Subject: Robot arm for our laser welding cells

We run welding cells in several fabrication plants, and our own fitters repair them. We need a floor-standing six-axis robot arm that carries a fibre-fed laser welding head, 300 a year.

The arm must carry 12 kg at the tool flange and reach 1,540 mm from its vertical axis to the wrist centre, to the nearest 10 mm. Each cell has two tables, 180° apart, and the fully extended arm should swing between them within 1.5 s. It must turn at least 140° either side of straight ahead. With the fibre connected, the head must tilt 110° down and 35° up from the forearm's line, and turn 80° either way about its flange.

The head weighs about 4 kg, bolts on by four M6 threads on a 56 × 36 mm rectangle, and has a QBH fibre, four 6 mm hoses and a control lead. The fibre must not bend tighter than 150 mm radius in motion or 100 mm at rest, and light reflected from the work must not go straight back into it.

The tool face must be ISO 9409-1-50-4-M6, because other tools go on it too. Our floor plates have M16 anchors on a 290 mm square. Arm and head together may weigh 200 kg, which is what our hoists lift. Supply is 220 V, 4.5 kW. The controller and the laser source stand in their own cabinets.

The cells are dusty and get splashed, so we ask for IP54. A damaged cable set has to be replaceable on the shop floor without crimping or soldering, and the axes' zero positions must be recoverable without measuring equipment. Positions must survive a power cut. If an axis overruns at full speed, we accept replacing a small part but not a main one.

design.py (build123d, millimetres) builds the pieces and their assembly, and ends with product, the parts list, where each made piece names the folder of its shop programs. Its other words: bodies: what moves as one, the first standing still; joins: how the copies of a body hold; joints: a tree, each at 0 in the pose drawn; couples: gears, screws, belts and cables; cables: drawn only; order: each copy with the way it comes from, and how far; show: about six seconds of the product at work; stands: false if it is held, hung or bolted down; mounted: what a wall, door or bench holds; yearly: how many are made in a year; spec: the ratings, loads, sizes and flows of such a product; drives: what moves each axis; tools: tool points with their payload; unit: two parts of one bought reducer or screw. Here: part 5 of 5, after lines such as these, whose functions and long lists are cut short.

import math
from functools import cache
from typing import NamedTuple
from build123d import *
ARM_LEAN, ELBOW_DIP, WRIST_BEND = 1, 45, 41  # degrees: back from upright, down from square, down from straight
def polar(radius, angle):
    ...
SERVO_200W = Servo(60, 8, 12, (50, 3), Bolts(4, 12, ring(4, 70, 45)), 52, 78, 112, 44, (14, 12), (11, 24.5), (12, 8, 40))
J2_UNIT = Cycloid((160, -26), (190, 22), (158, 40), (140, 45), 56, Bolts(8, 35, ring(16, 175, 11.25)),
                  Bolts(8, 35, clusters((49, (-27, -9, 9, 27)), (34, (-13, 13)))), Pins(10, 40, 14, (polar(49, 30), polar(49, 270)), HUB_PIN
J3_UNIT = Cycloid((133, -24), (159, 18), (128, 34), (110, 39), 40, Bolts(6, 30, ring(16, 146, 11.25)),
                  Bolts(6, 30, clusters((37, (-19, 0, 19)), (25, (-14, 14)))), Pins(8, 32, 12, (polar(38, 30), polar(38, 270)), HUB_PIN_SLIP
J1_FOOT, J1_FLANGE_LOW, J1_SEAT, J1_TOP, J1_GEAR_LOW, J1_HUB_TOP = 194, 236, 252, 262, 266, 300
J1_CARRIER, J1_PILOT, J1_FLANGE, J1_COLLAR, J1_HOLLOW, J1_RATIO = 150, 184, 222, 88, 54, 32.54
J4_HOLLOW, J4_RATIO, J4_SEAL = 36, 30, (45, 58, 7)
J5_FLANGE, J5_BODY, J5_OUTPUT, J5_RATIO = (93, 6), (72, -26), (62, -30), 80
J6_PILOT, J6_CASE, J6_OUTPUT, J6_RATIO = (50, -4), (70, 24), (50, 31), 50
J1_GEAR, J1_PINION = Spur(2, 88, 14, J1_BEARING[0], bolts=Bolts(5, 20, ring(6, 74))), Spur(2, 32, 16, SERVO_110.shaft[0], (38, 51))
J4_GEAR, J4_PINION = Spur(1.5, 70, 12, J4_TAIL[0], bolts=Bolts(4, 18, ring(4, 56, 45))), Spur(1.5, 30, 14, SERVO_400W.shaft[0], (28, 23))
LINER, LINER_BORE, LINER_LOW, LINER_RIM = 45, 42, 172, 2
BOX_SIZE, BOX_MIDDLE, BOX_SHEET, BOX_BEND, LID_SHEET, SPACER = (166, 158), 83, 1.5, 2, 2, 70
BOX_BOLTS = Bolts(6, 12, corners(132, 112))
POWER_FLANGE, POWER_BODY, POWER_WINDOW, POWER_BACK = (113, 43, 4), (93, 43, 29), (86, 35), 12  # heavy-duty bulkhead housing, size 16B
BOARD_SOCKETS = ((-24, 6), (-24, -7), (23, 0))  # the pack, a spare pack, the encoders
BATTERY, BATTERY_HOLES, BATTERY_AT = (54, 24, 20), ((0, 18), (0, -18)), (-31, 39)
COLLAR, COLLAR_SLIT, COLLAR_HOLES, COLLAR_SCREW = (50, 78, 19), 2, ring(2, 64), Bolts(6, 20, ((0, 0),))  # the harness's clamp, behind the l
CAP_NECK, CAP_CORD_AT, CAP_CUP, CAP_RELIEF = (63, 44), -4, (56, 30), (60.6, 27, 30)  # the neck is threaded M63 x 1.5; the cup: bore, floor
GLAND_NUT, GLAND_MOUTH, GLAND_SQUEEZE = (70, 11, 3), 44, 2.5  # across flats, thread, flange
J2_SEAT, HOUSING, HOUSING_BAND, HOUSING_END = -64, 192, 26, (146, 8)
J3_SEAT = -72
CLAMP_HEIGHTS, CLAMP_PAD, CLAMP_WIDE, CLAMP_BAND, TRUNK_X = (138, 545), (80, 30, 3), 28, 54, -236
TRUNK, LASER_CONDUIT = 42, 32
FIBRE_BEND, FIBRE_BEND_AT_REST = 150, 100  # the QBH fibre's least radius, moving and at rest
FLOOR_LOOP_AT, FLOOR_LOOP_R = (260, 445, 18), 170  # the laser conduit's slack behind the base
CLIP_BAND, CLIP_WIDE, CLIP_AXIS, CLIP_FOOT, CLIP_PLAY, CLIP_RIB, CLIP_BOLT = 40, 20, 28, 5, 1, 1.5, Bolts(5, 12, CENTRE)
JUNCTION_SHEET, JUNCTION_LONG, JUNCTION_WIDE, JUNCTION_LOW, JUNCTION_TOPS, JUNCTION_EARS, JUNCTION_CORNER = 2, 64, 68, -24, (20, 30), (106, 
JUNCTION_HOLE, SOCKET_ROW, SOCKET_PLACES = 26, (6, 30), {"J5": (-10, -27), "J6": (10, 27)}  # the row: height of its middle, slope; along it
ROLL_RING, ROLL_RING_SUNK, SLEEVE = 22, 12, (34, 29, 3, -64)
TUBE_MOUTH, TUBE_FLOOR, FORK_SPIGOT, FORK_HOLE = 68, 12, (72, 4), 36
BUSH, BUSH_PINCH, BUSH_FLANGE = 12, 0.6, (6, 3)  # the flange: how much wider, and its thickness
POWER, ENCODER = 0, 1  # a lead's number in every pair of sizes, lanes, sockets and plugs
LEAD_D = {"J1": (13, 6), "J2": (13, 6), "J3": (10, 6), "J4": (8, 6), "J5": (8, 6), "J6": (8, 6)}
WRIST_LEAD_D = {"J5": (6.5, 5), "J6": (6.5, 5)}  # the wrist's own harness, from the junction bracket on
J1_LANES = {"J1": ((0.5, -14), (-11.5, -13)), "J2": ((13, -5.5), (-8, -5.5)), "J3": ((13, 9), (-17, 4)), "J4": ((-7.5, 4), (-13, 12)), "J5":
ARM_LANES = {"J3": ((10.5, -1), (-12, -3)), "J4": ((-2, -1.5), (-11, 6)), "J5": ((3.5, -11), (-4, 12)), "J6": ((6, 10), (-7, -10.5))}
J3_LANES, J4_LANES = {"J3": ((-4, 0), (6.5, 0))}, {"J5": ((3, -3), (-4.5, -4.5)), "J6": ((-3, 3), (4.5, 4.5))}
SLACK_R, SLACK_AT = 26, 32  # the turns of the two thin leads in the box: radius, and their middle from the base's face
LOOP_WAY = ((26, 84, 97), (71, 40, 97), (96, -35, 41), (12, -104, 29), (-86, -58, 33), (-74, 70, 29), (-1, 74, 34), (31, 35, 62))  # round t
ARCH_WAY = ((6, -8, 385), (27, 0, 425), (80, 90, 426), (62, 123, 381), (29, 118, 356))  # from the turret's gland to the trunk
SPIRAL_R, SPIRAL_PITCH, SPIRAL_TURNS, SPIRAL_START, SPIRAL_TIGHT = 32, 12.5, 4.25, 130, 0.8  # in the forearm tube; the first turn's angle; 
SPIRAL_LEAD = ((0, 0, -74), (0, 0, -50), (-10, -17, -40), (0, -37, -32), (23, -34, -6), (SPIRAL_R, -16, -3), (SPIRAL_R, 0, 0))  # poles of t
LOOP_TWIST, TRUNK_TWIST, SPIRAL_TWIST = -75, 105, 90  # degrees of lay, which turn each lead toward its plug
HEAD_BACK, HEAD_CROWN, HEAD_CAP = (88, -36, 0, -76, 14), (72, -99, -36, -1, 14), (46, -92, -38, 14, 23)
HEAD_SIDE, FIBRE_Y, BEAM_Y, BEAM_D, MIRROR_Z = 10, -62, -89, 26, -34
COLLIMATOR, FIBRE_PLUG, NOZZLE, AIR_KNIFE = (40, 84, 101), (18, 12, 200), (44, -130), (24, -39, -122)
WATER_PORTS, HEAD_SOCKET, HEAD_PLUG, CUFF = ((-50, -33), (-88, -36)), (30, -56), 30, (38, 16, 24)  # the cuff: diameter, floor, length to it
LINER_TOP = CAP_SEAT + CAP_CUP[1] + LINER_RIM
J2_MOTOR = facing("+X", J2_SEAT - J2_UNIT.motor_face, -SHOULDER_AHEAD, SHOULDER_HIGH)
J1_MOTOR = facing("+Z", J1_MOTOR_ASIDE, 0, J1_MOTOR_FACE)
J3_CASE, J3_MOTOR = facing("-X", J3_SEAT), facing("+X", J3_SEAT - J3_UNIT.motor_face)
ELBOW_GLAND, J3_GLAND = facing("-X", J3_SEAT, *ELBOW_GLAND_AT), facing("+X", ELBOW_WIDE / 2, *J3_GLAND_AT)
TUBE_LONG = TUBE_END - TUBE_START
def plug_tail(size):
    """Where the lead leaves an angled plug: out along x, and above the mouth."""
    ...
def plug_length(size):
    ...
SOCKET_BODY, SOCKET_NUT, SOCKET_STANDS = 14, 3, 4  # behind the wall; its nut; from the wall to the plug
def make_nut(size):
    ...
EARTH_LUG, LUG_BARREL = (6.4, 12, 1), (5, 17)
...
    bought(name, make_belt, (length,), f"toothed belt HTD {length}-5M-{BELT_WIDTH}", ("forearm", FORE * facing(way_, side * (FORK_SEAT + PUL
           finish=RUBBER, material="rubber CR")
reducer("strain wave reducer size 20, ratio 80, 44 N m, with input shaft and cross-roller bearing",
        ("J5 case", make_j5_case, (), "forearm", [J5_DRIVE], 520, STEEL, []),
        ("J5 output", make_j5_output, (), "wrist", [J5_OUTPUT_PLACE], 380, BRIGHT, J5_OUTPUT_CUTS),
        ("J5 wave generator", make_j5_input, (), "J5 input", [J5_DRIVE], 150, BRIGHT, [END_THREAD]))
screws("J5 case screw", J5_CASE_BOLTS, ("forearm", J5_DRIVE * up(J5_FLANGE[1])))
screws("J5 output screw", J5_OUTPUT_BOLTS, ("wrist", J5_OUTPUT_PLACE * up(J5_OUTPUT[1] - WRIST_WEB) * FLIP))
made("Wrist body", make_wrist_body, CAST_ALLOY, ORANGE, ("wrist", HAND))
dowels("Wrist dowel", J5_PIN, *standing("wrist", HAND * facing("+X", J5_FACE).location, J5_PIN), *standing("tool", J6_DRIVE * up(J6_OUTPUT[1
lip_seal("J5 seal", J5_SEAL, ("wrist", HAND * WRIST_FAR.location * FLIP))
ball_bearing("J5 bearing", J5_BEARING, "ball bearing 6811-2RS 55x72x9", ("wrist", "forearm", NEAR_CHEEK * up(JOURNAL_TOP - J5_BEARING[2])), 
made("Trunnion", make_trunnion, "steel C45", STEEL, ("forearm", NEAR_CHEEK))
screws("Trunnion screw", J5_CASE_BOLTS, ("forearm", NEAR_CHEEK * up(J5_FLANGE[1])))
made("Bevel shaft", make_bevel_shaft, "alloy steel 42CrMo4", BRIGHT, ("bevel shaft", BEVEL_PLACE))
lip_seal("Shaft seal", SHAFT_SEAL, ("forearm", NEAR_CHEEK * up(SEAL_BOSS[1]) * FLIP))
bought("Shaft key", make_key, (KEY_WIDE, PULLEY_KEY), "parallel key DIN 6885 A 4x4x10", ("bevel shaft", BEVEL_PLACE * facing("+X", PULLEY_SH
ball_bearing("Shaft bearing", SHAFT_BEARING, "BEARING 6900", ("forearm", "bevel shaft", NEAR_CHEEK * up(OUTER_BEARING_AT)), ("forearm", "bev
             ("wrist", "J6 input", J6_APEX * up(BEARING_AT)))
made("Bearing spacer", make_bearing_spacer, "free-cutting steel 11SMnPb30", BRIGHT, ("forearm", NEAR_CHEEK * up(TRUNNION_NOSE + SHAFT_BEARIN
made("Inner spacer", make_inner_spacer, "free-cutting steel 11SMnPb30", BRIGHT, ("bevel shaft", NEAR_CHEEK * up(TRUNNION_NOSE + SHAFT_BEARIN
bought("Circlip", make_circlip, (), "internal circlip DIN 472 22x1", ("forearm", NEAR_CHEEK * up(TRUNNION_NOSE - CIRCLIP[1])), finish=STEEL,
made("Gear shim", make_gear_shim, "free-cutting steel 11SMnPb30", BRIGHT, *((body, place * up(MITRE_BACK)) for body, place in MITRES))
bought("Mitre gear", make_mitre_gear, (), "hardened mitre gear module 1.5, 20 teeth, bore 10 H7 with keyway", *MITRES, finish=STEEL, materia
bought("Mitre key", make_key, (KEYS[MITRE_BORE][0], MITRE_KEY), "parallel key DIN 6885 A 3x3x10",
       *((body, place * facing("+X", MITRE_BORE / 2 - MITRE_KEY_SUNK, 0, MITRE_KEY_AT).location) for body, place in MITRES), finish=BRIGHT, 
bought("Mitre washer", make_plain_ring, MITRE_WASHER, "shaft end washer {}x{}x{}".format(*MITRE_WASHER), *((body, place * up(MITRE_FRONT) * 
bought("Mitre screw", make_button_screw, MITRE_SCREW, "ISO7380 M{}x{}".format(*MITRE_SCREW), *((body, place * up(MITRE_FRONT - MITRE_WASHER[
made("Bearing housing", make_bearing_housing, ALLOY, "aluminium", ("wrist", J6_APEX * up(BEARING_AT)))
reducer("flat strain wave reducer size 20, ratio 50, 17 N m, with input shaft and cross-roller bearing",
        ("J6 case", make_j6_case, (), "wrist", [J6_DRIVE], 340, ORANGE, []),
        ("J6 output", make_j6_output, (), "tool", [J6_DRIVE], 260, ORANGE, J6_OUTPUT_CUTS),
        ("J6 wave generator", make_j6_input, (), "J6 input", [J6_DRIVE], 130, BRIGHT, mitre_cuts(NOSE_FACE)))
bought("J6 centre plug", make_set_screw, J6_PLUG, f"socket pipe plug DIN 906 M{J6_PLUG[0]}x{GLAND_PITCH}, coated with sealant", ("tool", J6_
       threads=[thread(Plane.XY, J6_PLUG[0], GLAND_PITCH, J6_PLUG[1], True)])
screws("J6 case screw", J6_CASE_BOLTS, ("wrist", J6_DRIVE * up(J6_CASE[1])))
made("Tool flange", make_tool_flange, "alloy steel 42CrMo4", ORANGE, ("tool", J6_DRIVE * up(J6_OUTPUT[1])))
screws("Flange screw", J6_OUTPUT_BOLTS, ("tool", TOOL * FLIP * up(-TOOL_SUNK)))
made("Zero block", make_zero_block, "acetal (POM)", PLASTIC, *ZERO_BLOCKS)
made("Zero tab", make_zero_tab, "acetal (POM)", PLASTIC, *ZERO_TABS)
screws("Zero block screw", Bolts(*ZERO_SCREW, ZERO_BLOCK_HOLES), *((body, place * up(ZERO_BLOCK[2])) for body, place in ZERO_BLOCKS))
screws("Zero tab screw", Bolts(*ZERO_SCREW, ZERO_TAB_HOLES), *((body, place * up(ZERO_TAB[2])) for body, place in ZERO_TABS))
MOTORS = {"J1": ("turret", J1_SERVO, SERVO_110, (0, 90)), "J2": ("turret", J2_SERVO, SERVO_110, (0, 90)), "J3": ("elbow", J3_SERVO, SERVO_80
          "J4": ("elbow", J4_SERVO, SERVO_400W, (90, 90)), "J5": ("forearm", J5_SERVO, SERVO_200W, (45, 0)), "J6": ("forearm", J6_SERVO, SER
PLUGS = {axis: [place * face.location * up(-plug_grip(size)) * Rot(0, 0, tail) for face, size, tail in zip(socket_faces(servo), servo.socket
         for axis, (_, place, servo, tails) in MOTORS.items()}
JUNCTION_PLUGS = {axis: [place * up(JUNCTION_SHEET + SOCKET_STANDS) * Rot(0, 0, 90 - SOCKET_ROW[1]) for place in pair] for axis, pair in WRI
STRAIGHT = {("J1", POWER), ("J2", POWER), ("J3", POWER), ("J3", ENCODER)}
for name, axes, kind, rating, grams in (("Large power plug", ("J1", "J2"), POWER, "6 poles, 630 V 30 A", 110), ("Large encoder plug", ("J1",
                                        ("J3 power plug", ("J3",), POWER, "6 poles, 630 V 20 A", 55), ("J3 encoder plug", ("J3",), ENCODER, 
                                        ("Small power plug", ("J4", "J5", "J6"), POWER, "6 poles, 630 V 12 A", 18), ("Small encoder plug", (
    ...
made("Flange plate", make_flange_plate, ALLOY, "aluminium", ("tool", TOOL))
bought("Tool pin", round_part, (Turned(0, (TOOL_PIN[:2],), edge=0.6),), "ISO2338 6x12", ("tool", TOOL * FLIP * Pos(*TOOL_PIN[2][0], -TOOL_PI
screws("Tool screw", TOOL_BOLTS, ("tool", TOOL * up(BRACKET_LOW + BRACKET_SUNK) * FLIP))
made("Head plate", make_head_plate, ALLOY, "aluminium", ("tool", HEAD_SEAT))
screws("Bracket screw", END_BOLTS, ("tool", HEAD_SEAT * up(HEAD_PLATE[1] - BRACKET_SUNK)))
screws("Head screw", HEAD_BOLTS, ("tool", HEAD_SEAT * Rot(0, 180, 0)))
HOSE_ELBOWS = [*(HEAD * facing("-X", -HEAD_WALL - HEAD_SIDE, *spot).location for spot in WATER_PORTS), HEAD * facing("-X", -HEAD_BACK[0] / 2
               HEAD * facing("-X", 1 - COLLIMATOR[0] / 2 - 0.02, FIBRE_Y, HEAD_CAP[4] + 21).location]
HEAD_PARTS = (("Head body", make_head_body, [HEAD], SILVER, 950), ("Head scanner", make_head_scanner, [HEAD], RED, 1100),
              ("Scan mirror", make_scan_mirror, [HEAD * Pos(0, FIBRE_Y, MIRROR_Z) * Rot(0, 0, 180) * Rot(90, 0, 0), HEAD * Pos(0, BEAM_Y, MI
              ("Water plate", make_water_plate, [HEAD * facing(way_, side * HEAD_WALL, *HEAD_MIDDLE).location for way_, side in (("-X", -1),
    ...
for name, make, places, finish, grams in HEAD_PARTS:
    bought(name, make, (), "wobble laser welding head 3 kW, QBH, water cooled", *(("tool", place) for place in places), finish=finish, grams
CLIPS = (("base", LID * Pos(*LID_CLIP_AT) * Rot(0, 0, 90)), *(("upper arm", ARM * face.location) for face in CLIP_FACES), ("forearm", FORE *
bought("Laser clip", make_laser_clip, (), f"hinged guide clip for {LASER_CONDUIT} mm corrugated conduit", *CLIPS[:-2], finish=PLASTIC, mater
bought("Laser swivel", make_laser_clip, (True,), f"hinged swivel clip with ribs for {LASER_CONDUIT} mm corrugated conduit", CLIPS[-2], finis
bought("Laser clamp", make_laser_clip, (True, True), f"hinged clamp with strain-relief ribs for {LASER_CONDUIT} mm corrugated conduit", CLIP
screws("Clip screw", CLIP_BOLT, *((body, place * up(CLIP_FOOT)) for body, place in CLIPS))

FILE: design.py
bought("Clip nut", make_nut, (CLIP_BOLT.size,), f"ISO4032 M{CLIP_BOLT.size}", ("base", CLIPS[0][1] * up(-LID_SHEET) * FLIP), finish="zinc steel")
CUFF_PLACE = HEAD * Pos(0, FIBRE_Y, FIBRE_PLUG[2] - CUFF[1])
bought("Conduit cuff", make_conduit_cuff, (), f"split end cuff with a bell mouth for {LASER_CONDUIT} mm corrugated conduit, pierced to suit", ("tool", CUFF_PLACE), finish=PLASTIC, material="TPU")


def placed(name):
    entry = PARTS[name]
    shape = entry.make(*entry.sizes)
    return [place * shape for _, place in entry.copies]


def named(*names):
    """Copies by name: "Pulley-2" is one, "Pulley" is all of them."""
    return [copy for name in names for copy in ([f"{name}-{k + 1}" for k in range(len(PARTS[name].copies))] if name in PARTS else [name])]


def place_of(copy):
    name, _, number = copy.rpartition("-")
    return PARTS[name].copies[int(number) - 1][1]


# ================================================================ cables
def run(d, finish, *stations):
    """A cable through stations of (body, point), or (body, point, direction) where the direction is bound."""
    spots = [Vector(station[1]) for station in stations]
    through = []
    for k, (body, spot, *bound) in enumerate(stations):
        before, after = spots[k] - spots[max(k - 1, 0)], spots[min(k + 1, len(spots) - 1)] - spots[k]
        heading = Vector(bound[0]) if bound else (before.normalized() * after.length + after.normalized() * before.length if before.length and after.length else before + after)
        through.append([body, list(spot), [round(v, 4) for v in heading.normalized()]])
    return {"d": d, "finish": finish, "through": through}


def via(body, place, *spots):
    """Stations in a link's own coordinates: (x, y, z), or with a direction after them."""
    return [(body, point(place, *spot[:3]), *([way(place, spot[3:])] if spot[3:] else [])) for spot in spots]


def sections(cable, twist=0, across=(0, 0, 1)):
    """(body, place) at each station of a bundle or conduit, with z along it. The first x lies toward across, and the bundle is laid with so much twist."""
    places, across, last = [], Vector(across), Vector(cable["through"][0][2])
    for k, (body, spot, heading) in enumerate(cable["through"]):
        ahead = Vector(heading)
        across, last = across - (last + ahead) * (across.dot(ahead) / (1 + last.dot(ahead))), ahead
        places.append((body, Plane(spot, ahead.cross(across).cross(ahead), ahead).location * Rot(0, 0, twist * k / (len(cable["through"]) - 1))))
    return places


def beside(places, lane, to=None):
    """The stations of a lead that keeps its lane along a bundle, or moves over evenly to another."""
    step = (Vector(to or lane) - Vector(lane)) / max(len(places) - 1, 1)
    return [(body, point(place, *(Vector(lane) + step * k)), way(place)) for k, (body, place) in enumerate(places)]


def straight(body, place, lane, *lengths):
    return beside([(body, place * up(z)) for z in lengths], lane)


def plug_end(body, place, size, angled=True):
    out, high = plug_tail(size)
    return via(body, place, (out, 0, high, -1, 0, 0) if angled else (0, 0, plug_length(size), 0, 0, -1))


def at_motor(axis, kind):
    body, _, servo, _ = MOTORS[axis]
    return plug_end(body, PLUGS[axis][kind], servo.sockets[kind], (axis, kind) not in STRAIGHT)


def through_base(axis, kind):
    """From its socket in the box's lid through the clamp, round the slack loop, up the liner of J1 and through the turret's gland."""
    lane = J1_LANES[axis][kind]
    return [*via("base", SOCKET_BACKS[kind], (*CONTACTS[axis][kind], 0)), *straight("base", BASE_BUSH, lane, 0), *beside(BASE_LOOP, lane), *straight("turret", J1_BUSH, lane, 0, BUSH)]


def through_trunk(axis, kind):
    """Over the turret, through the trunk's bush, up the conduit and through the elbow's bush."""
    lane = ARM_LANES[axis][kind]
    return [*beside(OVER_TURRET, J1_LANES[axis][kind], lane)[1:], *beside(TRUNK_SECTIONS, lane), *straight("elbow", ELBOW_BUSH, lane, BUSH)]


def main_lead(axis, kind, *spots, outside=()):
    """A power lead runs from the power socket to its motor's power plug, an encoder's from the signal socket to the encoder's plug; those of J5 and J6 end at the junction bracket."""
    stations = through_base(axis, kind) + (through_trunk(axis, kind) + via("elbow", ELBOW, *spots) if axis in ARM_LANES else via("turret", GROUND, *spots))
    if axis in J3_LANES:
        stations += straight("elbow", J3_BUSH, J3_LANES[axis][kind], -J3_FITTING.reach, J3_FITTING.body[1]) + via("elbow", ELBOW, *outside)
    end = plug_end("elbow", JUNCTION_PLUGS[axis][kind], SERVO_200W.sockets[kind]) if axis in JUNCTION_PLUGS else at_motor(axis, kind)
    return run(LEAD_D[axis][kind], RUBBER, *stations, *end)


def wrist_lead(axis, kind, *spots):
    """From its socket on the junction bracket through the bracket's bush and the sleeve, round the spiral and through the forearm's bush to its motor."""
    lane = J4_LANES[axis][kind]
    start, *turns = beside(SPIRAL[:-1], Vector(lane) * SPIRAL_TIGHT)
    return run(WRIST_LEAD_D[axis][kind], RUBBER, *via("elbow", WRIST_SOCKETS[axis][kind], (0, 0, -SOCKET_BODY, 0, 0, -1)), *straight("elbow", JUNCTION_BUSH, lane, -BUSH_FLANGE[1], BUSH),
               start, *(station[:2] for station in turns), *straight("forearm", FOREARM_BUSH, lane, -BUSH_FLANGE[1], BUSH), *via("forearm", FORE, *spots), *at_motor(axis, kind))


def slack_turns(x, y, step, angles):
    """Stations of a thin lead that lies in turns beside a wall of the box, so that it follows the lid."""
    return via("base", BOX, *((x + step * k, y + u, SLACK_AT + v) for k, (u, v) in enumerate(polar(SLACK_R, angle) for angle in angles)))


def through_clip(number):
    return via(*CLIPS[number], *((0, side * CLIP_WIDE / 2, CLIP_AXIS, 0, 1, 0) for side in (-1, 1)))


def hose(k, *spots):
    """Four hoses and the head's lead lie round the fibre, and leave it at the cuff."""
    return [*beside(sections(LASER_WAY), polar(HOSE_RING, HOSE_TWIST - HOSE_ANGLES[k])),
            *via("tool", CUFF_PLACE, (*HOSE_LANES[k], 0, 0, 0, -1), (*polar(HOSE_SPLAY[0], HOSE_ANGLES[k]), HOSE_SPLAY[1])), *via("tool", HEAD, *spots)]


SOCKET_BACKS = (POWER_PLACE * up(-POWER_BACK), SIGNAL_PLACE * up(-SIGNAL_SOCKET.reach))
# Where the leads end on the two sockets' backs
CONTACTS = {"J1": ((-21.5, -7), (-5.5, -4.5)), "J2": ((-9, 4), (-6, 8.5)), "J3": ((14.5, 4), (3.5, -7)), "J4": ((9, -8), (8.5, -2.5)), "J5": ((3, 0.5), (10.5, 4)), "J6": ((25.5, -1.5), (0.5, -0.5))}
# J1: from the clamp behind the lid the twelve leads lie in a slack turn round the base, and rise through the liner. The shortest is free for 920 mm,
# so that 160 degrees twist it by 174 a metre. The same turn lets lid and clamp draw out 250 mm and lie beside the base, for a change of the battery.
BASE_LOOP = sections(run(LINER_BORE, RUBBER, *via("base", COLLAR_PLACE, (0, 0, 0, 0, 0, -1)), *via("base", GROUND, *LOOP_WAY, (0, 0, LINER_LOW, 0, 0, 1))), LOOP_TWIST)
BASE_BUSH, J1_BUSH = BASE_LOOP[0][1] * up(-COLLAR[2]), BASE_LOOP[-1][1] * up(LINER_TOP - LINER_LOW)
OVER_TURRET = sections(run(TRUNK_FITTING.bore, RUBBER, *via("turret", J1_BUSH, (0, 0, BUSH, 0, 0, 1)), *via("turret", GROUND, *ARCH_WAY),
                           *via("turret", TRUNK_START, (0, 0, -TRUNK_FITTING.reach, 0, 0, 1))), across=way(J1_BUSH, (1, 0, 0)))
# J4: the wrist's four leads are heat-set in a spiral, which opens and closes as the forearm turns. The shortest is free for 1,070 mm,
# so that 190 degrees would twist it by 178 a metre even if the spiral took none of them.
SPIRAL_FIRST = TUBE * up(TUBE_LONG - TUBE_FLOOR - BUSH_FLANGE[1] + SPIRAL_LEAD[0][2] - SPIRAL_TURNS * SPIRAL_PITCH) * Rot(0, 0, SPIRAL_START)
SPIRAL_LAST = SPIRAL_FIRST * up(SPIRAL_TURNS * SPIRAL_PITCH) * Rot(0, 0, 360 * SPIRAL_TURNS) * Rot(180, 0, 0)
SPIRAL_IN = [tuple(Edge.make_bezier(*SPIRAL_LEAD) @ (k / 6)) for k in range(1, 6)]
SPIRAL_SPOTS = [(*polar(SPIRAL_R, angle), SPIRAL_PITCH * angle / 360) for angle in range(0, round(360 * SPIRAL_TURNS) + 1, 30)]
SPIRAL = sections(run(SLEEVE[1], RUBBER, *via("forearm", SPIRAL_FIRST, (*SPIRAL_LEAD[0], 0, 0, 1), *SPIRAL_IN, *SPIRAL_SPOTS),
                      *via("forearm", SPIRAL_LAST, *SPIRAL_IN[::-1], (*SPIRAL_LEAD[0], 0, 0, -1))), SPIRAL_TWIST)
FOREARM_BUSH, JUNCTION_BUSH = SPIRAL[-1][1] * up(BUSH_FLANGE[1]), JUNCTION * up(JUNCTION_SHEET) * FLIP * Rot(0, 0, -90)
J3_BUSH = ELBOW * J3_GLAND.location
# The trunk is one polyurethane conduit from the turret to the elbow. Its bow above the upper clamp is 540 long, and keeps a radius of 90 or more through J3's range.
TRUNK_WAY = run(TRUNK, RUBBER, *via("turret", TRUNK_START, (0, 0, TRUNK_FITTING.body[1], 0, 0, 1)), *via("turret", GROUND, (-232, 11, 319, -3, -9, -3), (-245, -89, 324, 1, -9, 4)),
                *via("upper arm", ARM, *((TRUNK_X, 0, z, 0, 0, 1) for z in (CLAMP_HEIGHTS[0] - CLAMP_WIDE / 2, CLAMP_HEIGHTS[1] + CLAMP_WIDE / 2)), (-314, -54, 676, -7, -7, 3)),
                *via("elbow", ELBOW, (-219, -50, 202, 9, 3, -2)), *via("elbow", ELBOW * ELBOW_GLAND.location, (0, 0, ELBOW_FITTING.body[1], 0, 0, -1)))
TRUNK_SECTIONS = sections(TRUNK_WAY, TRUNK_TWIST, way(OVER_TURRET[-1][1], (1, 0, 0)))
TRUNK_BUSH, ELBOW_BUSH = OVER_TURRET[-1][1], TRUNK_SECTIONS[-1][1] * up(10)
# The laser conduit stays outside the robot. It comes from the laser source, which is left out, and lies in a slack loop behind the base, which feeds J1 and J2.
# The swivel and the fork's clamp keep 1,040 mm of it for J3 and J4; the clamp and the cuff keep a bow of 1,400 mm for J5 and J6.
# As drawn, no bend is tighter than FIBRE_BEND, for which the bow over the head stands high and wide
FLOOR_LOOP = [(*polar(FLOOR_LOOP_R, angle), 0, *polar(1, angle + 90), 0) for angle in range(-90, 91, 30)]
LASER_WAY = run(LASER_CONDUIT, RUBBER, *through_clip(0), *via("base", Pos(*FLOOR_LOOP_AT), *FLOOR_LOOP), *via("base", GROUND, (104, 549, 42, -8, -9, 3)),
                *via("turret", GROUND, (55, 226, 310, -5, -14, 14)), *through_clip(1), *through_clip(2),
                *via("upper arm", ARM, (-171, 80, 593, 2, -1, 21), (-169, 43, 693, -4, -25, 33), (-186, -25, 747, -7, -23, 10), (-212, -108, 758, -13, -40, -6)),
                *via("elbow", ELBOW, (-229, -175, 176, 8, -39, -4), (-190, -253, 162, 36, -40, -9), (-101, -309, 160, 28, -9, 5)),
                *via("forearm", FORE, (1, -396, 76, 18, -35, 5), (19, -489, 85, -3, -35, 2)), *through_clip(3), *via("forearm", FORE, (-197, -778, 66, -14, -8, -3)),
                *via("tool", HEAD, (-448, -130, 141, -7, -11, 12), (-458, -202, 236, 6, -13, 21), (-407, -239, 320, 4, -1, 4), (-263, -225, 390, 25, 8, 2),
                     (-49, -97, 339, 20, 14, -21), (-11, -70, 275, 6, 4, -17)),
                *via("tool", CUFF_PLACE, *((0, 0, z, 0, 0, -1) for z in (CUFF[2], CUFF[1]))))
HOSE_WAYS = ([(-15, -53, 150), (-20, -47, 80), (-28, -45, 41), (-66, -49, 15)], [(-14, -70, 153), (-20, -75, 80), (-29, -79, 41), (-66, -87, 15)],
             [(0, -44, 150), (-6, -36, 80), (-20, -28, 40), (-48, -15, 14)], [(2, -77, 155), (-23, -77, 110)])

CABLES = [
    # the main harness
    main_lead("J1", POWER, (41, -42, 402), (89, -79, 403), (157, -70, 377), (188, -24, 380)),
    main_lead("J1", ENCODER, (21, -31, 373), (72, -55, 387), (151, -61, 431), (173, -42, 458)),
    main_lead("J2", POWER, (50, -32, 407), (87, -65, 421)),
    main_lead("J2", ENCODER, (27, -50, 390), (107, -96, 415)),
    main_lead("J3", POWER, (-32, 15, 177, 10, 13, -7), (10, 27, 139, 16, -6, -10), outside=((154, 72, 116, 6, 18, -6), (187, 134, 58, 8, -2, -18))),
    main_lead("J3", ENCODER, (-24, -9, 154, 19, 3, -6), (18, 9, 150, 16, 12, 2), outside=((138, 62, 90, 9, 11, -14), (170, 102, 37, 10, 3, -17))),
    main_lead("J4", POWER, (-45, -36, 184, 10, -18, 8), (-18, -68, 224, 17, -6, 9), (32, -67, 216, 13, 6, -14), (46, -35, 190, -4, 16, -11)),
    main_lead("J4", ENCODER, (-42, -25, 203, 17, -2, 10), (-14, -24, 220, 20, 1, 4), (23, -14, 215, 13, 11, -10)),
    main_lead("J5", POWER, (-50, 2, 173, 15, 12, -3), (-28, 18, 160, 17, 5, -10)),
    main_lead("J5", ENCODER, (-53, -13, 179, 8, 7, -16), (-36, 5, 164, 16, 9, -4), (-12, 17, 160, 19, 4, -7)),
    main_lead("J6", POWER, (-47, -8, 183, 15, 3, -13), (-30, 2, 157, 5, 12, -15)),
    main_lead("J6", ENCODER, (-52, -8, 164, 14, 8, -12), (-41, 2, 140, 5, 7, -18)),
    # the wrist's harness
    wrist_lead("J5", POWER, (-1, -398, -9), (-4, -460, -33), (4, -499, -51)),
    wrist_lead("J5", ENCODER, (-8, -406, -8), (-19, -458, -33)),
    wrist_lead("J6", POWER, (7, -397, 2)),
    wrist_lead("J6", ENCODER, (6, -418, -14), (15, -457, -33)),
    # protective earth, from the power socket to box and base
    run(3.5, "#9cc020 rubber", *via("base", EARTH, (0, -LUG_BARREL[1], LUG_BARREL[0] / 2 + 0.2, 0, -1, 0)), *slack_turns(-64, 17, 2.5, range(0, 721, 90)),
        *via("base", SOCKET_BACKS[POWER], (-39, 11, 0, 0, 0, 1))),
    # the battery's two leads to its board, and the board to the encoders' socket
    *(run(1.5, finish, *via("base", BATTERY_PLACE, (BATTERY[0] / 2, 4 * side, 15, 1, 0, 0)), *via("base", BOARD_PLACE, (BOARD_SOCKETS[0][0], BOARD_SOCKETS[0][1] + side, 8, 0.4, 0, -1)))
      for side, finish in ((1, "red rubber"), (-1, RUBBER))),
    run(4, RUBBER, *via("base", BOARD_PLACE, (*BOARD_SOCKETS[2], 8, 0, 0, 1)), *slack_turns(66, -8, -2.2, range(90, -811, -90)), *via("base", BOX, (20, -34, 22)),
        *via("base", SOCKET_BACKS[ENCODER], (0, -12, 0, 0, 0, 1))),
    TRUNK_WAY, LASER_WAY,
    # the fibre; water in, water out, shield gas and purge air; the head's lead
    run(FIBRE, PALE, *beside(sections(LASER_WAY), (0, 0))),
    *(run(HOSE, PALE, *hose(k, *spots), *via("tool", HOSE_ELBOWS[k], (0, ELBOW_OUT, ELBOW_UP, 0, -1, 0))) for k, spots in enumerate(HOSE_WAYS)),
    run(HOSE, RUBBER, *hose(4, (17, -58, 151), (*HEAD_SOCKET, HEAD_CROWN[4] + HEAD_PLUG, 0, 0, -1))),
]

cable_bush("Base bush", COLLAR[0], J1_LANES, "base", BASE_BUSH, COLLAR[2])
cable_bush("J1 bush", CAP_CUP[0], J1_LANES, "turret", J1_BUSH, BUSH + GLAND_SQUEEZE)  # the gland's nut presses it down on the liner
cable_bush("Trunk bush", TRUNK_FITTING.bore, ARM_LANES, "turret", TRUNK_BUSH)
cable_bush("Elbow bush", ELBOW_FITTING.bore, ARM_LANES, "elbow", ELBOW_BUSH)
cable_bush("J3 bush", J3_FITTING.bore, J3_LANES, "elbow", J3_BUSH * up(J3_FITTING.body[1] - BUSH))
cable_bush("Junction bush", JUNCTION_HOLE, J4_LANES, "elbow", JUNCTION_BUSH, flange=True, leads=WRIST_LEAD_D)
cable_bush("Forearm bush", FORK_HOLE, J4_LANES, "forearm", FOREARM_BUSH, flange=True, leads=WRIST_LEAD_D)


# ================================================================ motion and assembly
def hinge(name, on, moves, place, direction=(0, 0, 1), limits=None):
    return {"name": name, "type": "hinge", "on": on, "moves": moves, "at": point(place), "axis": way(place, direction), **({"range": limits} if limits else {})}


def put(place, travel, *names, direction=(0, 0, 1)):
    """Comes in along the z axis of a place."""
    return {"put": named(*names), "from": way(place, direction), "travel": travel}


def fit(name, travel=40, side=1):
    """Comes in along its own axis."""
    return put(place_of(named(name)[0]), travel, name, direction=(0, 0, side))


def some(name, part, parts=2):
    """One of the equal shares of a piece's copies."""
    copies = named(name)
    return copies[part * len(copies) // parts:(part + 1) * len(copies) // parts]


def drive_in(name, part, travel=40, parts=2):
    copies = some(name, part, parts)
    return put(place_of(copies[0]), travel, *copies)


def first(*names):
    return {"put": named(*names)}


def group(name, place, travel, *steps, direction=(0, 0, 1)):
    return [{"group": name, "steps": [step for entry in steps for step in (entry if isinstance(entry, list) else [entry])]}, put(place, travel, f"@{name}", direction=direction)]


def motor(name, number=1):
    return [f"{name} {part}-{number}" for part in ("stator", "brake", "encoder", "rotor")]


def mitre_steps(number):
    return [fit(f"Gear shim-{number}", 30, -1), fit(f"Mitre key-{number}", 8), fit(f"Mitre gear-{number}", 25, -1), fit(f"Mitre washer-{number}", 8), fit(f"Mitre screw-{number}", 15)]


def bearing(name, number=1):
    return [f"{name} {side}-{number}" for side in ("outer", "inner")]


def stretched(name):
    return {"put": named(name), "in_place": "opened"}


def cycloid_steps(axis, place, seal):
    return [*group(f"{axis} reducer", place, 170, first(*(f"{axis} {part}" for part in ("case", "carrier", "main bearing", "input gear"))), stretched(f"{axis} O-ring")),
            fit(f"{axis} case screw"), fit(seal, 30, -1)]


def hub_steps(axis):
    """Dowels and O-ring go into the carrier before the arm meets it; grease keeps the ring in its recess."""
    return [fit(f"{axis} hub dowel", 30), fit(f"{axis} hub O-ring", 10)]


def through_wall(name):
    return [fit(f"{name} washer", 10), fit(name), fit(f"{name} nut", 14, -1)]


def set_in(name, along, aside):
    """Screws beside a long piece: each is brought in from the side, then driven."""
    places = [place_of(copy) for copy in named(name)]
    middle = sum((place.position for place in places), Vector()) / len(places)
    return [{"put": [copy], "path": [way(place, (0, 0, along)), list((place.position - middle).normalized() * aside)]} for copy, place in zip(named(name), places)]


def pulley_steps(number):
    place = PULLEY_SHAFTS[number - 1][1]
    return [put(place, 20, f"{name}-{number}") for name in ("Pulley", "Pulley washer", "Pulley screw")]


DOWN = (0, 0, -1)
# Both harnesses come finished and tested, and are changed whole. The main one is wired into the lid's sockets; its plugs go up the liner (42), the trunk (35) and the J3 gland's
# hole (30) one after another, the largest first, and its split bushes go round the leads then, later than listed
# The wrist's harness goes into the open forearm tube with its bush on, which a drift pushes home through the spiral; its four sockets then pass the sleeve into the elbow.
ORDER = [
    first("Base"), fit("Deck screw", 12), fit("Cable tube", 60), stretched("Tube O-ring"), fit("Stop post", 50), fit("Stop sleeve", 50), fit("J1 dowel-1", 20),
    fit("Outlet O-ring", 10), fit("Outlet plug", 15),
    *group("turret", GROUND, 130, first("Turret"), fit("J1 dowel-2", 20),
           group("J1 reducer", GROUND, 110, first("J1 case", "J1 carrier", "J1 main bearing", "J1 input"), stretched("J1 O-ring"), fit("J1 gear"), fit("J1 gear screw"), direction=DOWN),
           fit("J1 case screw")),
    fit("J1 carrier screw"), fit("Base floor", 12), fit("Floor screw", 12),
    *group("cap", GROUND, 50, first("Turret cap"), stretched("Cap O-ring"), fit("J1 seal"), put(GROUND, 20, *bearing("J1 gear bearing"), direction=DOWN)), fit("Cap screw"),
    fit("Cable liner", 170), fit("J1 bush", 20), fit("Gland nut", 20), *(fit(copy, 12) for copy in named("Small grease plug")[:6]), *(fit(copy, 16) for copy in named("J2 buffer")),
    *group("J1 motor", GROUND, 80, first(*motor("Main motor")), put(J1_SERVO, 60, "J1 pinion"), fit("Pinion washer", 10), fit("Pinion screw", 20)), drive_in("Main motor screw", 0),
    *cycloid_steps("J2", J2_DRIVE, "Input seal-1"), put(J2_SERVO, 70, *motor("Main motor", 2), direction=DOWN), drive_in("Main motor screw", 1), fit("J2 draw bolt", 140), *hub_steps("J2"),
    fit("Harness bracket"), fit("Harness screw"), fit("Trunk fitting"), fit("Trunk fitting nut", 20, -1), fit("Trunk bush", 20, -1),
    put(J2_DRIVE, 60, "Upper arm"), fit("J2 hub screw", 50), fit("Core cap", 20),
    *group("elbow", J3_DRIVE, 60, first("Elbow housing"), cycloid_steps("J3", J3_DRIVE, "Input seal-2"),
           put(J3_SERVO, 60, *motor("J3 motor"), direction=DOWN), set_in("J3 motor screw", 44, 90), fit("J3 draw bolt", 140), hub_steps("J3"), put(J4_DRIVE, 60, "J4 seal"),
           group("J4 reducer", J4_DRIVE, 80, first("J4 case", "J4 output", "J4 wave generator"), stretched("J4 O-ring"), fit("J4 gear"), fit("J4 gear screw")), fit("J4 case screw"),
           group("J4 motor", J4_SERVO, 190, first(*motor("J4 motor")), put(J4_SERVO, 40, "J4 pinion"), fit("J4 set screw", 12), direction=DOWN), fit("J4 motor screw"),
           *(fit(copy, 12) for copy in named("J3 buffer")), fit("Elbow fitting"), {"put": named("Elbow fitting nut"), "path": [way(ELBOW, (14, 0, 0)), way(ELBOW, (0, 110, 0))]},
           fit("Elbow bush", 30, -1), fit("J3 gland"), fit("J3 bush", 20),
           fit("Small grease plug-7", 12), fit("Small grease plug-8", 12), fit("Grease plug-3", 15), direction=DOWN),
    fit("J3 hub screw", 50), fit("Grease plug-1", 20), fit("Grease plug-2", 20),
    *group("roll ring", J4_DRIVE, 40, first("Roll ring"), fit("Roll dowel")), fit("Roll ring screw"), fit("Cable sleeve", 130),
    *group("forearm", TUBE, 40, first("Fork"), fit("Fork dowel", 20), put(TUBE, 30, "Forearm tube", direction=DOWN), fit("Fork screw", 190), fit("Forearm bush", 200, -1),
           group("wrist", FORE, 130, first("Wrist body"), fit("Wrist dowel-1", 25), fit("J5 seal", 15, -1), fit("Grease plug-4", 15), fit("Small grease plug-9", 12), direction=(0, -1, 0)),
           put(J5_DRIVE, 50, "J5 case", "J5 output", "J5 wave generator"), fit("J5 case screw"), fit("J5 output screw", 100),
           group("J6 reducer", J6_DRIVE, 60, first("J6 case", "J6 output", "J6 wave generator"),
                 group("J6 bearing", J6_DRIVE, 50, first("Bearing housing"), put(J6_DRIVE, 12, *bearing("Shaft bearing", 3), direction=DOWN), direction=DOWN),
                 fit("J6 centre plug", 15), mitre_steps(2)),
           fit("J6 case screw"),
           group("trunnion", NEAR_CHEEK, 70, first("Trunnion"), put(NEAR_CHEEK, 30, *bearing("J5 bearing"), direction=DOWN),
                 put(NEAR_CHEEK, 45, *bearing("Shaft bearing", 1), direction=DOWN), fit("Bearing spacer", 40, -1), fit("Inner spacer", 40, -1),
                 put(NEAR_CHEEK, 20, *bearing("Shaft bearing", 2), direction=DOWN), fit("Circlip", 12, -1), fit("Bevel shaft", 70), fit("Shaft seal", 25, -1), fit("Shaft key", 10),
                 mitre_steps(1)),
           fit("Trunnion screw"),
           *(group(f"{axis} motor", place, 130, first(*motor("Wrist motor", k + 1)), fit(f"Motor plate-{k + 1}"), drive_in("Wrist motor screw", k, 20)) + [drive_in("Plate screw", k)]
             for k, (axis, place) in enumerate((("J5", J5_PLATE), ("J6", J6_PLATE)))),
           pulley_steps(1), pulley_steps(2), put(J5_PLATE, 25, "J5 belt"), put(J6_PLATE, 25, "J6 belt"), pulley_steps(3), pulley_steps(4)),
    *set_in("Tube screw", 26, 90),
    *group("junction", JUNCTION, 130, first("Junction bracket"), fit("Junction bush", 16, -1),
           *(step for name in ("Wrist power socket", "Wrist encoder socket") for step in (fit(name, 14, -1), fit(f"{name} nut", 12)))), fit("Junction screw", 120),
    *(fit(copy, 15) for copy in named("Large power plug", "Large encoder plug", "J3 power plug", "J3 encoder plug") + named("Small power plug")[3:] + named("Small encoder plug")[3:]),
    *({"put": [copy], "path": [way(place_of(copy), (0, 0, 8)), way(ELBOW, (0, 70, 0))]} for copy in ("Small power plug-1", "Small encoder plug-1")),
    {"put": ["Small power plug-3"], "path": [way(FORE, step) for step in ((0, 0, -6), (0, -14, 0), (0, 0, -40))]},
    *(fit(copy) for copy in ("Small encoder plug-3", "Small power plug-2", "Small encoder plug-2")),
    fit("Elbow lid"), fit("Elbow lid screw"), fit("Hatch"), fit("Hatch screw"), fit("Plug cover"), fit("Plug cover screw"),
    fit("Black cover"), fit("Black cover screw"), fit("Far cover"), fit("Far cover screw"),
    *group("flange", J6_DRIVE, 40, first("Tool flange"), fit("Wrist dowel-2", 15)), fit("Flange screw"),
    *(step for name in ("Zero block", "Zero tab") for k in (0, 1) for step in (fit(f"{name}-{k + 1}", 15), drive_in(f"{name} screw", k, 20))),
    *group("box", BOX, 30, first("Connector box"), fit("Box roof", 10, -1), fit("Box floor", 10),
           fit("Standoff", 20, -1), fit("Battery board", 10), fit("Board screw", 10), put(BATTERY_PLACE, 10, "Battery holder", "Battery pack"), fit("Battery screw", 30),
           through_wall("Breather"), through_wall("Lead gland"), fit("Rating plate", 10)),
    put(BOX, 90, *named("Box spacer")[:len(BOX_BOLTS.spots)]), fit("Earth lug", 10), fit("Earth screw", 20),
    *group("lid", BOX, 100, first("Box lid"), fit("Lid gasket", 10, -1), fit("Power socket gasket", 10), fit("Power socket"), fit("Power socket screw", 20), fit("Power socket nut", 10),
           through_wall("Signal socket"), fit("Laser clip-1", 10), fit("Clip screw-1", 60), fit("Clip nut", 10),
           group("harness clamp", BOX, 30, first("Harness clamp"), fit("Base bush", 25), fit("Harness clamp screw"), put(BOX, 20, *named("Box spacer")[len(BOX_BOLTS.spots):]), direction=DOWN),
           put(BOX, 20, *named("Box lid screw")[len(BOX_BOLTS.spots):])),
    put(BOX, 20, *named("Box lid screw")[:len(BOX_BOLTS.spots)]),
    fit("Conduit clamp"), fit("Clamp screw"), *(step for k, clip in enumerate(named("Laser clip", "Laser swivel", "Laser clamp")[1:], 2) for step in (fit(clip, 10), fit(f"Clip screw-{k}", 60))),
    fit("Tool pin", 15), fit("Flange plate", 20, -1), fit("Tool screw"), fit("Head plate"), fit("Bracket screw"),
    put(HEAD_SEAT, 40, *(name for name, *_ in HEAD_PARTS)), fit("Head screw", 25), fit("Conduit cuff", 20),
]

# Lip seals, the m6 pins and the self-clinching standoffs are sold oversize for their holes, and drawn at their nominal size
# Screws go in with thread locker, which also seals the holes that run through. Covers, motor flanges, the J5 and J6 units, the
# connector box and the base's floor are bedded in liquid gasket. Neither is drawn or listed
JOINS = [
    *([copy, "Box floor-1", "press"] for copy in named("Standoff")), ["Rating plate-1", "Connector box-1", "glue"],
    *([copy, "Upper arm-1", "press"] for copy in named("Core cap")), ["Box roof-1", "Connector box-1", "weld"], ["Box floor-1", "Connector box-1", "weld"],
    ["J1 dowel-1", "Base-1", "press"], ["J1 dowel-2", "Turret-1", "press"], *([copy, f"{axis} carrier-1", "press"] for axis in ("J2", "J3") for copy in named(f"{axis} hub dowel")),
    ["Roll dowel-1", "Roll ring-1", "press"], ["Fork dowel-1", "Fork-1", "press"], ["Wrist dowel-1", "Wrist body-1", "press"], ["Wrist dowel-2", "Tool flange-1", "press"],
    ["Stop post-1", "Base-1", "press"], ["Cable liner-1", "Turret cap-1", "press"], ["Shaft seal-1", "Trunnion-1", "press"],
    ["J1 gear bearing outer-1", "Turret cap-1", "press"], ["J1 seal-1", "Turret cap-1", "press"],
    ["J1 gear bearing inner-1", "J1 input-1", "glue"],  # it slides on with the cap; retaining compound keeps it from creeping
    ["Input seal-1", "Turret-1", "press"], ["Input seal-2", "Elbow housing-1", "press"], ["J4 seal-1", "Elbow housing-1", "press"], ["J5 seal-1", "Wrist body-1", "press"],
    ["Shaft bearing inner-1", "Bevel shaft-1", "press"], ["Shaft bearing inner-2", "Bevel shaft-1", "press"], ["Shaft bearing inner-3", "J6 wave generator-1", "press"],
    ["J5 bearing inner-1", "Trunnion-1", "press"], ["Shaft bearing outer-3", "Bearing housing-1", "press"], ["Tool pin-1", "Tool flange-1", "press"],
    ["Cable tube-1", "Base-1", "glue"], ["Lid gasket-1", "Box lid-1", "glue"], ["Stop sleeve-1", "Stop post-1", "press"],
    ["Conduit cuff-1", "Fibre plug-1", "press"], ["Base bush-1", "Harness clamp-1", "clamp"], ["J1 bush-1", "Turret cap-1", "press"], ["Trunk bush-1", "Trunk fitting-1", "press"],
    ["Elbow bush-1", "Elbow fitting-1", "press"], ["J3 bush-1", "J3 gland-1", "press"], ["Junction bush-1", "Junction bracket-1", "press"], ["Forearm bush-1", "Forearm tube-1", "press"],
]


if __name__ == "__main__":
    assembly = Compound(children=[
        *placed("Base"),  # Base
        *placed("Cable tube"),  # Cable tube
        *placed("Tube O-ring"),  # Tube O-ring
        *placed("Deck screw"),  # Deck screw
        *placed("Outlet O-ring"),  # Outlet O-ring
        *placed("Outlet plug"),  # Outlet plug
        *placed("Base floor"),  # Base floor
        *placed("Floor screw"),  # Floor screw
        *placed("Stop post"),  # Stop post
        *placed("Stop sleeve"),  # Stop sleeve
        *placed("Connector box"),  # Connector box
        *placed("Box roof"),  # Box roof
        *placed("Box floor"),  # Box floor
        *placed("Box lid"),  # Box lid
        *placed("Rating plate"),  # Rating plate
        *placed("Box spacer"),  # Box spacer
        *placed("Lid gasket"),  # Lid gasket
        *placed("Earth lug"),  # Earth lug
        *placed("Earth screw"),  # Earth screw
        *placed("Box lid screw"),  # Box lid screw
        *placed("Harness clamp"),  # Harness clamp
        *placed("Harness clamp screw"),  # Harness clamp screw
        *placed("Breather"),  # Breather
        *placed("Breather nut"),  # Breather nut
        *placed("Breather washer"),  # Breather washer
        *placed("Lead gland"),  # Lead gland
        *placed("Lead gland nut"),  # Lead gland nut
        *placed("Lead gland washer"),  # Lead gland washer
        *placed("Signal socket"),  # Signal socket
        *placed("Signal socket nut"),  # Signal socket nut
        *placed("Signal socket washer"),  # Signal socket washer
        *placed("Power socket"),  # Power socket
        *placed("Power socket gasket"),  # Power socket gasket
        *placed("Power socket screw"),  # Power socket screw
        *placed("Power socket nut"),  # Power socket nut
        *placed("Standoff"),  # Standoff
        *placed("Battery board"),  # Battery board
        *placed("Battery holder"),  # Battery holder
        *placed("Battery pack"),  # Battery pack
        *placed("Board screw"),  # Board screw
        *placed("Battery screw"),  # Battery screw
        *placed("J1 case"),  # J1 case
        *placed("J1 carrier"),  # J1 carrier
        *placed("J1 main bearing"),  # J1 main bearing
        *placed("J1 input"),  # J1 input
        *placed("J1 O-ring"),  # J1 O-ring
        *placed("J1 carrier screw"),  # J1 carrier screw
        *placed("J1 case screw"),  # J1 case screw
        *placed("J1 dowel"),  # J1 dowel
        *placed("J1 gear"),  # J1 gear
        *placed("J1 gear screw"),  # J1 gear screw
        *placed("J1 pinion"),  # J1 pinion
        *placed("Pinion washer"),  # Pinion washer
        *placed("Pinion screw"),  # Pinion screw
        *placed("Turret"),  # Turret
        *placed("Turret cap"),  # Turret cap
        *placed("Cap screw"),  # Cap screw
        *placed("J1 gear bearing outer"),  # J1 gear bearing outer
        *placed("J1 gear bearing inner"),  # J1 gear bearing inner
        *placed("J1 seal"),  # J1 seal
        *placed("Cap O-ring"),  # Cap O-ring
        *placed("Cable liner"),  # Cable liner
        *placed("Gland nut"),  # Gland nut
        *placed("Small grease plug"),  # Small grease plug
        *placed("Harness bracket"),  # Harness bracket
        *placed("Harness screw"),  # Harness screw
        *placed("Trunk fitting"),  # Trunk fitting
        *placed("Trunk fitting nut"),  # Trunk fitting nut
        *placed("Main motor stator"),  # Main motor stator
        *placed("Main motor brake"),  # Main motor brake
        *placed("Main motor encoder"),  # Main motor encoder
        *placed("Main motor rotor"),  # Main motor rotor
        *placed("Main motor screw"),  # Main motor screw
        *placed("J2 case"),  # J2 case
        *placed("J2 carrier"),  # J2 carrier
        *placed("J2 main bearing"),  # J2 main bearing
        *placed("J2 input gear"),  # J2 input gear
        *placed("J2 draw bolt"),  # J2 draw bolt
        *placed("J2 O-ring"),  # J2 O-ring
        *placed("J2 hub O-ring"),  # J2 hub O-ring
        *placed("J2 case screw"),  # J2 case screw
        *placed("J2 hub dowel"),  # J2 hub dowel
        *placed("J3 case"),  # J3 case
        *placed("J3 carrier"),  # J3 carrier
        *placed("J3 main bearing"),  # J3 main bearing
        *placed("J3 input gear"),  # J3 input gear
        *placed("J3 draw bolt"),  # J3 draw bolt
        *placed("J3 O-ring"),  # J3 O-ring
        *placed("J3 hub O-ring"),  # J3 hub O-ring
        *placed("J3 case screw"),  # J3 case screw
        *placed("J3 hub dowel"),  # J3 hub dowel
        *placed("Input seal"),  # Input seal
        *placed("Upper arm"),  # Upper arm
        *placed("J2 hub screw"),  # J2 hub screw
        *placed("J3 hub screw"),  # J3 hub screw
        *placed("Grease plug"),  # Grease plug
        *placed("Core cap"),  # Core cap
        *placed("J2 buffer"),  # J2 buffer
        *placed("J3 buffer"),  # J3 buffer
        *placed("Conduit clamp"),  # Conduit clamp
        *placed("Clamp screw"),  # Clamp screw
        *placed("Elbow housing"),  # Elbow housing
        *placed("Elbow lid"),  # Elbow lid
        *placed("Elbow lid screw"),  # Elbow lid screw
        *placed("Elbow fitting"),  # Elbow fitting
        *placed("Elbow fitting nut"),  # Elbow fitting nut
        *placed("J3 gland"),  # J3 gland
        *placed("Junction bracket"),  # Junction bracket
        *placed("Junction screw"),  # Junction screw
        *placed("Wrist power socket"),  # Wrist power socket
        *placed("Wrist power socket nut"),  # Wrist power socket nut
        *placed("Wrist encoder socket"),  # Wrist encoder socket
        *placed("Wrist encoder socket nut"),  # Wrist encoder socket nut
        *placed("J3 motor stator"),  # J3 motor stator
        *placed("J3 motor brake"),  # J3 motor brake
        *placed("J3 motor encoder"),  # J3 motor encoder
        *placed("J3 motor rotor"),  # J3 motor rotor
        *placed("J3 motor screw"),  # J3 motor screw
        *placed("J4 motor stator"),  # J4 motor stator
        *placed("J4 motor brake"),  # J4 motor brake
        *placed("J4 motor encoder"),  # J4 motor encoder
        *placed("J4 motor rotor"),  # J4 motor rotor
        *placed("J4 motor screw"),  # J4 motor screw
        *placed("J4 pinion"),  # J4 pinion
        *placed("J4 set screw"),  # J4 set screw
        *placed("J4 gear"),  # J4 gear
        *placed("J4 gear screw"),  # J4 gear screw
        *placed("J4 case"),  # J4 case
        *placed("J4 output"),  # J4 output
        *placed("J4 wave generator"),  # J4 wave generator
        *placed("J4 O-ring"),  # J4 O-ring
        *placed("J4 seal"),  # J4 seal
        *placed("J4 case screw"),  # J4 case screw
        *placed("Roll ring"),  # Roll ring
        *placed("Roll ring screw"),  # Roll ring screw
        *placed("Roll dowel"),  # Roll dowel
        *placed("Cable sleeve"),  # Cable sleeve
        *placed("Forearm tube"),  # Forearm tube
        *placed("Tube screw"),  # Tube screw
        *placed("Fork"),  # Fork
        *placed("Fork screw"),  # Fork screw
        *placed("Fork dowel"),  # Fork dowel
        *placed("Black cover"),  # Black cover
        *placed("Far cover"),  # Far cover
        *placed("Black cover screw"),  # Black cover screw
        *placed("Far cover screw"),  # Far cover screw
        *placed("Hatch"),  # Hatch
        *placed("Hatch screw"),  # Hatch screw
        *placed("Plug cover"),  # Plug cover
        *placed("Plug cover screw"),  # Plug cover screw
        *placed("Wrist motor stator"),  # Wrist motor stator
        *placed("Wrist motor brake"),  # Wrist motor brake
        *placed("Wrist motor encoder"),  # Wrist motor encoder
        *placed("Wrist motor rotor"),  # Wrist motor rotor
        *placed("Wrist motor screw"),  # Wrist motor screw
        *placed("Motor plate"),  # Motor plate
        *placed("Plate screw"),  # Plate screw
        *placed("Pulley"),  # Pulley
        *placed("Pulley washer"),  # Pulley washer
        *placed("Pulley screw"),  # Pulley screw
        *placed("J5 belt"),  # J5 belt
        *placed("J6 belt"),  # J6 belt
        *placed("J5 case"),  # J5 case
        *placed("J5 output"),  # J5 output
        *placed("J5 wave generator"),  # J5 wave generator
        *placed("J5 case screw"),  # J5 case screw
        *placed("J5 output screw"),  # J5 output screw
        *placed("Wrist body"),  # Wrist body
        *placed("Wrist dowel"),  # Wrist dowel
        *placed("J5 seal"),  # J5 seal
        *placed("J5 bearing outer"),  # J5 bearing outer
        *placed("J5 bearing inner"),  # J5 bearing inner
        *placed("Trunnion"),  # Trunnion
        *placed("Trunnion screw"),  # Trunnion screw
        *placed("Bevel shaft"),  # Bevel shaft
        *placed("Shaft seal"),  # Shaft seal
        *placed("Shaft key"),  # Shaft key
        *placed("Shaft bearing outer"),  # Shaft bearing outer
        *placed("Shaft bearing inner"),  # Shaft bearing inner
        *placed("Bearing spacer"),  # Bearing spacer
        *placed("Inner spacer"),  # Inner spacer
        *placed("Circlip"),  # Circlip
        *placed("Gear shim"),  # Gear shim
        *placed("Mitre gear"),  # Mitre gear
        *placed("Mitre key"),  # Mitre key
        *placed("Mitre washer"),  # Mitre washer
        *placed("Mitre screw"),  # Mitre screw
        *placed("Bearing housing"),  # Bearing housing
        *placed("J6 case"),  # J6 case
        *placed("J6 output"),  # J6 output
        *placed("J6 wave generator"),  # J6 wave generator
        *placed("J6 centre plug"),  # J6 centre plug
        *placed("J6 case screw"),  # J6 case screw
        *placed("Tool flange"),  # Tool flange
        *placed("Flange screw"),  # Flange screw
        *placed("Zero block"),  # Zero block
        *placed("Zero tab"),  # Zero tab
        *placed("Zero block screw"),  # Zero block screw
        *placed("Zero tab screw"),  # Zero tab screw
        *placed("Large power plug"),  # Large power plug
        *placed("Large encoder plug"),  # Large encoder plug
        *placed("J3 power plug"),  # J3 power plug
        *placed("J3 encoder plug"),  # J3 encoder plug
        *placed("Small power plug"),  # Small power plug
        *placed("Small encoder plug"),  # Small encoder plug
        *placed("Flange plate"),  # Flange plate
        *placed("Tool pin"),  # Tool pin
        *placed("Tool screw"),  # Tool screw
        *placed("Head plate"),  # Head plate
        *placed("Bracket screw"),  # Bracket screw
        *placed("Head screw"),  # Head screw
        *placed("Head body"),  # Head body
        *placed("Head scanner"),  # Head scanner
        *placed("Scan mirror"),  # Scan mirror
        *placed("Water plate"),  # Water plate
        *placed("Focus block"),  # Focus block
        *placed("Window drawer"),  # Window drawer
        *placed("Collimator"),  # Collimator
        *placed("Fibre plug"),  # Fibre plug
        *placed("Head lens"),  # Head lens
        *placed("Nozzle"),  # Nozzle
        *placed("Air knife"),  # Air knife
        *placed("Hose elbow"),  # Hose elbow
        *placed("Head plug"),  # Head plug
        *placed("Head knob"),  # Head knob
        *placed("Laser clip"),  # Laser clip
        *placed("Laser swivel"),  # Laser swivel
        *placed("Laser clamp"),  # Laser clamp
        *placed("Clip screw"),  # Clip screw
        *placed("Clip nut"),  # Clip nut
        *placed("Conduit cuff"),  # Conduit cuff
        *placed("Base bush"),  # Base bush
        *placed("J1 bush"),  # J1 bush
        *placed("Trunk bush"),  # Trunk bush
        *placed("Elbow bush"),  # Elbow bush
        *placed("J3 bush"),  # J3 bush
        *placed("Junction bush"),  # Junction bush
        *placed("Forearm bush"),  # Forearm bush
    ])

BODY_NAMES = ("base", "turret", "upper arm", "elbow", "forearm", "wrist", "tool", "J1 input", "J1 rotor", "J2 rotor", "J3 rotor", "J4 input", "J4 rotor",
              "J5 input", "J5 rotor", "J6 input", "bevel shaft", "J6 rotor")
ACROSS = (1, 0, 0)

product = {
    "name": "Six-axis laser welding arm",
    "yearly": 300,
    "pieces": {name: entry.listing for name, entry in PARTS.items()},

    "bodies": {body: [f"{name}-{k + 1}" for name, entry in PARTS.items() for k, (owner, _) in enumerate(entry.copies) if owner == body] for body in BODY_NAMES},
    "joins": JOINS,
    # J1 to J3 meet their buffers 2 degrees beyond these ranges. The bare wrist bends 130 degrees either way; with this head J5 ends where the
    # cuff nears the laser conduit on the fork. The controller also keeps the tool off the base, and J4 and J6 within the fibre's soft limits while it is fitted
    "joints": [
        hinge("J1", "base", "turret", up(J1_SEAT), limits=[-160, 160]),
        hinge("J2", "turret", "upper arm", SHOULDER * Pos(J2_SEAT, 0, 0), ACROSS, [ARM_LEAN - 80, ARM_LEAN + 145]),
        hinge("J3", "upper arm", "elbow", ELBOW * Pos(J3_SEAT, 0, 0), ACROSS, [-145 - ELBOW_DIP, 75 - ELBOW_DIP]),
        hinge("J4", "elbow", "forearm", J4_DRIVE, limits=[-190, 190]),
        hinge("J5", "forearm", "wrist", HAND, ACROSS, [-40 - WRIST_BEND, 130 - WRIST_BEND]),
        hinge("J6", "wrist", "tool", J6_DRIVE, limits=[-360, 360]),
        hinge("J1 input", "turret", "J1 input", up(J1_GEAR_LOW)), hinge("J1 rotor", "turret", "J1 rotor", J1_MOTOR.location),
        hinge("J2 rotor", "turret", "J2 rotor", J2_MOTOR.location), hinge("J3 rotor", "elbow", "J3 rotor", ELBOW * J3_MOTOR.location),
        hinge("J4 input", "elbow", "J4 input", J4_DRIVE), hinge("J4 rotor", "elbow", "J4 rotor", J4_SERVO),
        hinge("J5 input", "forearm", "J5 input", J5_DRIVE), hinge("J5 rotor", "forearm", "J5 rotor", J5_SERVO),
        hinge("J6 input", "wrist", "J6 input", J6_DRIVE), hinge("bevel shaft", "wrist", "bevel shaft", NEAR_CHEEK), hinge("J6 rotor", "forearm", "J6 rotor", J6_SERVO),
    ],
    "couples": [
        {"follows": "J1 input", "drive": "J1", "ratio": -J1_RATIO, "between": ["J1 input-1", "J1 carrier-1"], "unit": True},
        {"follows": "J1 rotor", "drive": "J1 input", "ratio": -J1_GEAR.teeth / J1_PINION.teeth, "between": ["J1 pinion-1", "J1 gear-1"]},
        {"follows": "J2 rotor", "drive": "J2", "ratio": J2_UNIT.ratio, "between": ["J2 input gear-1", "J2 carrier-1"], "unit": True},
        {"follows": "J3 rotor", "drive": "J3", "ratio": -J3_UNIT.ratio, "between": ["J3 input gear-1", "J3 carrier-1"], "unit": True},
        {"follows": "J4 input", "drive": "J4", "ratio": -J4_RATIO, "between": ["J4 wave generator-1", "J4 output-1"], "unit": True},
        {"follows": "J4 rotor", "drive": "J4 input", "ratio": -J4_GEAR.teeth / J4_PINION.teeth, "between": ["J4 pinion-1", "J4 gear-1"]},
        {"follows": "J5 input", "drive": "J5", "ratio": -J5_RATIO, "between": ["J5 wave generator-1", "J5 output-1"], "unit": True},
        {"follows": "J5 rotor", "drive": "J5 input", "between": ["Pulley-1", "Pulley-3"], "belt": "J5 belt-1"},
        {"follows": "J6 input", "drive": "J6", "ratio": -J6_RATIO, "between": ["J6 wave generator-1", "J6 output-1"], "unit": True},
        {"follows": "bevel shaft", "drive": "J6 input", "ratio": -1, "between": ["Mitre gear-1", "Mitre gear-2"]},
        {"follows": "J6 rotor", "drive": "bevel shaft", "between": ["Pulley-2", "Pulley-4"], "belt": "J6 belt-1"},
    ],
    # Rated: motor torque x ratio x efficiency (0.85 cycloidal, 0.75 strain wave), or the reducer's own rating where that is lower.
    # Peak: three times the motor's torque likewise, or what the reducer bears in starting and stopping. Top speeds ask 2,980 to 4,580 rpm.
    # The main bearing of J1 allows a tilt of 1,764 N m in starting and stopping, and twice that in an emergency stop. The controller therefore holds J2 to 1,300 N m
    # in every programmed move: stretched out with 12 kg that is 10.3 rad/s2, top speed in 0.27 s, and a tilt of 1,590 N m. Only an emergency stop takes J2's peak, with a tilt of 2,750 N m.
    "drives": [
        {"joint": "J1", "by": ["Main motor stator-1", "Main motor rotor-1"], "rated": 490, "peak": 1220, "speed": 199.5, "brake": True},
        {"joint": "J2", "by": ["Main motor stator-2", "Main motor rotor-2"], "rated": 790, "peak": 2300, "speed": 159.3, "brake": True},
        {"joint": "J3", "by": ["J3 motor stator-1", "J3 motor rotor-1"], "rated": 285, "peak": 840, "speed": 199.5, "brake": True},
        {"joint": "J4", "by": ["J4 motor stator-1", "J4 motor rotor-1"], "rated": 54, "peak": 100, "speed": 392, "brake": True},
        {"joint": "J5", "by": ["Wrist motor stator-1", "Wrist motor rotor-1"], "rated": 38, "peak": 96, "speed": 272, "brake": True},
        {"joint": "J6", "by": ["Wrist motor stator-2", "Wrist motor rotor-2"], "rated": 17, "peak": 39, "speed": 520, "brake": True, "with": "J5"},
    ],
    "tools": [{"on": "Tool flange-1", "at": point(TOOL), "payload_kg": 12}],
    # Supply rails. All but the head's come from the controller's cabinet, which is left out, through the two sockets in the box's lid.
    #   Motor power: six servo drives, three phases at 220 V with earth, on the power socket: 16 A a contact, two to a phase for J1 and J2,
    #     so 24 contacts for the phases and 12 for the brakes.
    #     J1, J2: 10 A, 30 A peak, 2.5 mm2, 13 mm leads.  J3: 5 A, 15 A peak, 1 mm2, 10 mm.  J4: 2.8 A, 8.4 A peak;  J5, J6: 1.6 A, 4.8 A peak; 0.5 mm2, 8 mm.
    #     With the encoders' leads they fill 48% of the J1 liner, 34% of the trunk and 36% of the elbow's fitting.
    #     The leads of J5 and J6 end in plugs at the junction bracket. The wrist's own harness (0.34 mm2, 6.5 mm; encoders 5 mm) goes on from there, and fills 16% of the J4 sleeve.
    #   Earth: the socket's earth pin goes to the lug on box and base, and in each power lead to that motor's frame and so to its link.
    #   The cabinet holds the fuses; the battery pack has its own.
    #   Brakes: 24 V, 0.9 A (J1, J2), 0.5 A (J3), 0.3 A (J4 to J6), from each drive's brake output, in that motor's power lead.
    #   Encoders: 5 V, 0.15 A each, with a serial pair to each drive, on the signal socket, one shielded lead each.
    #   Encoder back-up: 3.6 V, 0.3 mA, battery pack -> battery board -> signal socket -> each encoder's lead.
    #   Head: +-15 V, 3 A for the scan mirrors, with the thermal probes and the fibre interlock, from the laser source through the head's lead in the laser conduit to the head's plug.
    #   Stop: the two-channel stop buttons at cabinet and pendant take torque off all six drives, drop the brakes and disable the laser.
    "cables": CABLES,
    "order": ORDER,
    "show": [
        {"move": {"J1": -80, "J2": 10, "J3": -12, "J5": 2}, "seconds": 1.2},
        {"move": {"J1": -25, "J2": 26, "J3": -12, "J4": 12, "J5": -19, "J6": -32}, "seconds": 1.2},
        {"light": True, "seconds": 0.2},
        {"move": {"J1": 0, "J2": 20, "J3": -3, "J4": 0, "J5": -22, "J6": 0}, "seconds": 1.2, "steady": True},
        {"move": {"J1": 25, "J2": 26, "J3": -12, "J4": -12, "J5": -19, "J6": 32}, "seconds": 1.2, "steady": True},
        {"light": False, "seconds": 0.2},
        {"move": {"J1": 80, "J2": 6, "J3": -18, "J4": -35, "J5": 14, "J6": 70}, "seconds": 1.2},
        {"move": {"J1": 0, "J2": 0, "J3": 0, "J4": 0, "J5": 0, "J6": 0}, "seconds": 1.2},
    ],
    "stands": False,
    "mounted": ["Base-1"],
    # The watts are the supply's rating, also an estimate; the six motors add up to 6.6 kW, and never all work at once.
    "spec": {"grams": 176000, "volts": 220, "watts": 4500, "ip": 54, "mates": [["Tool flange-1", "PCD 50"], ["Base-1", "holes 290"]],
             "fibre": {"bend_radius": FIBRE_BEND, "bend_radius_at_rest": FIBRE_BEND_AT_REST, "soft_limits": {"J4": [-90, 90], "J6": [-90, 90]}}},
}
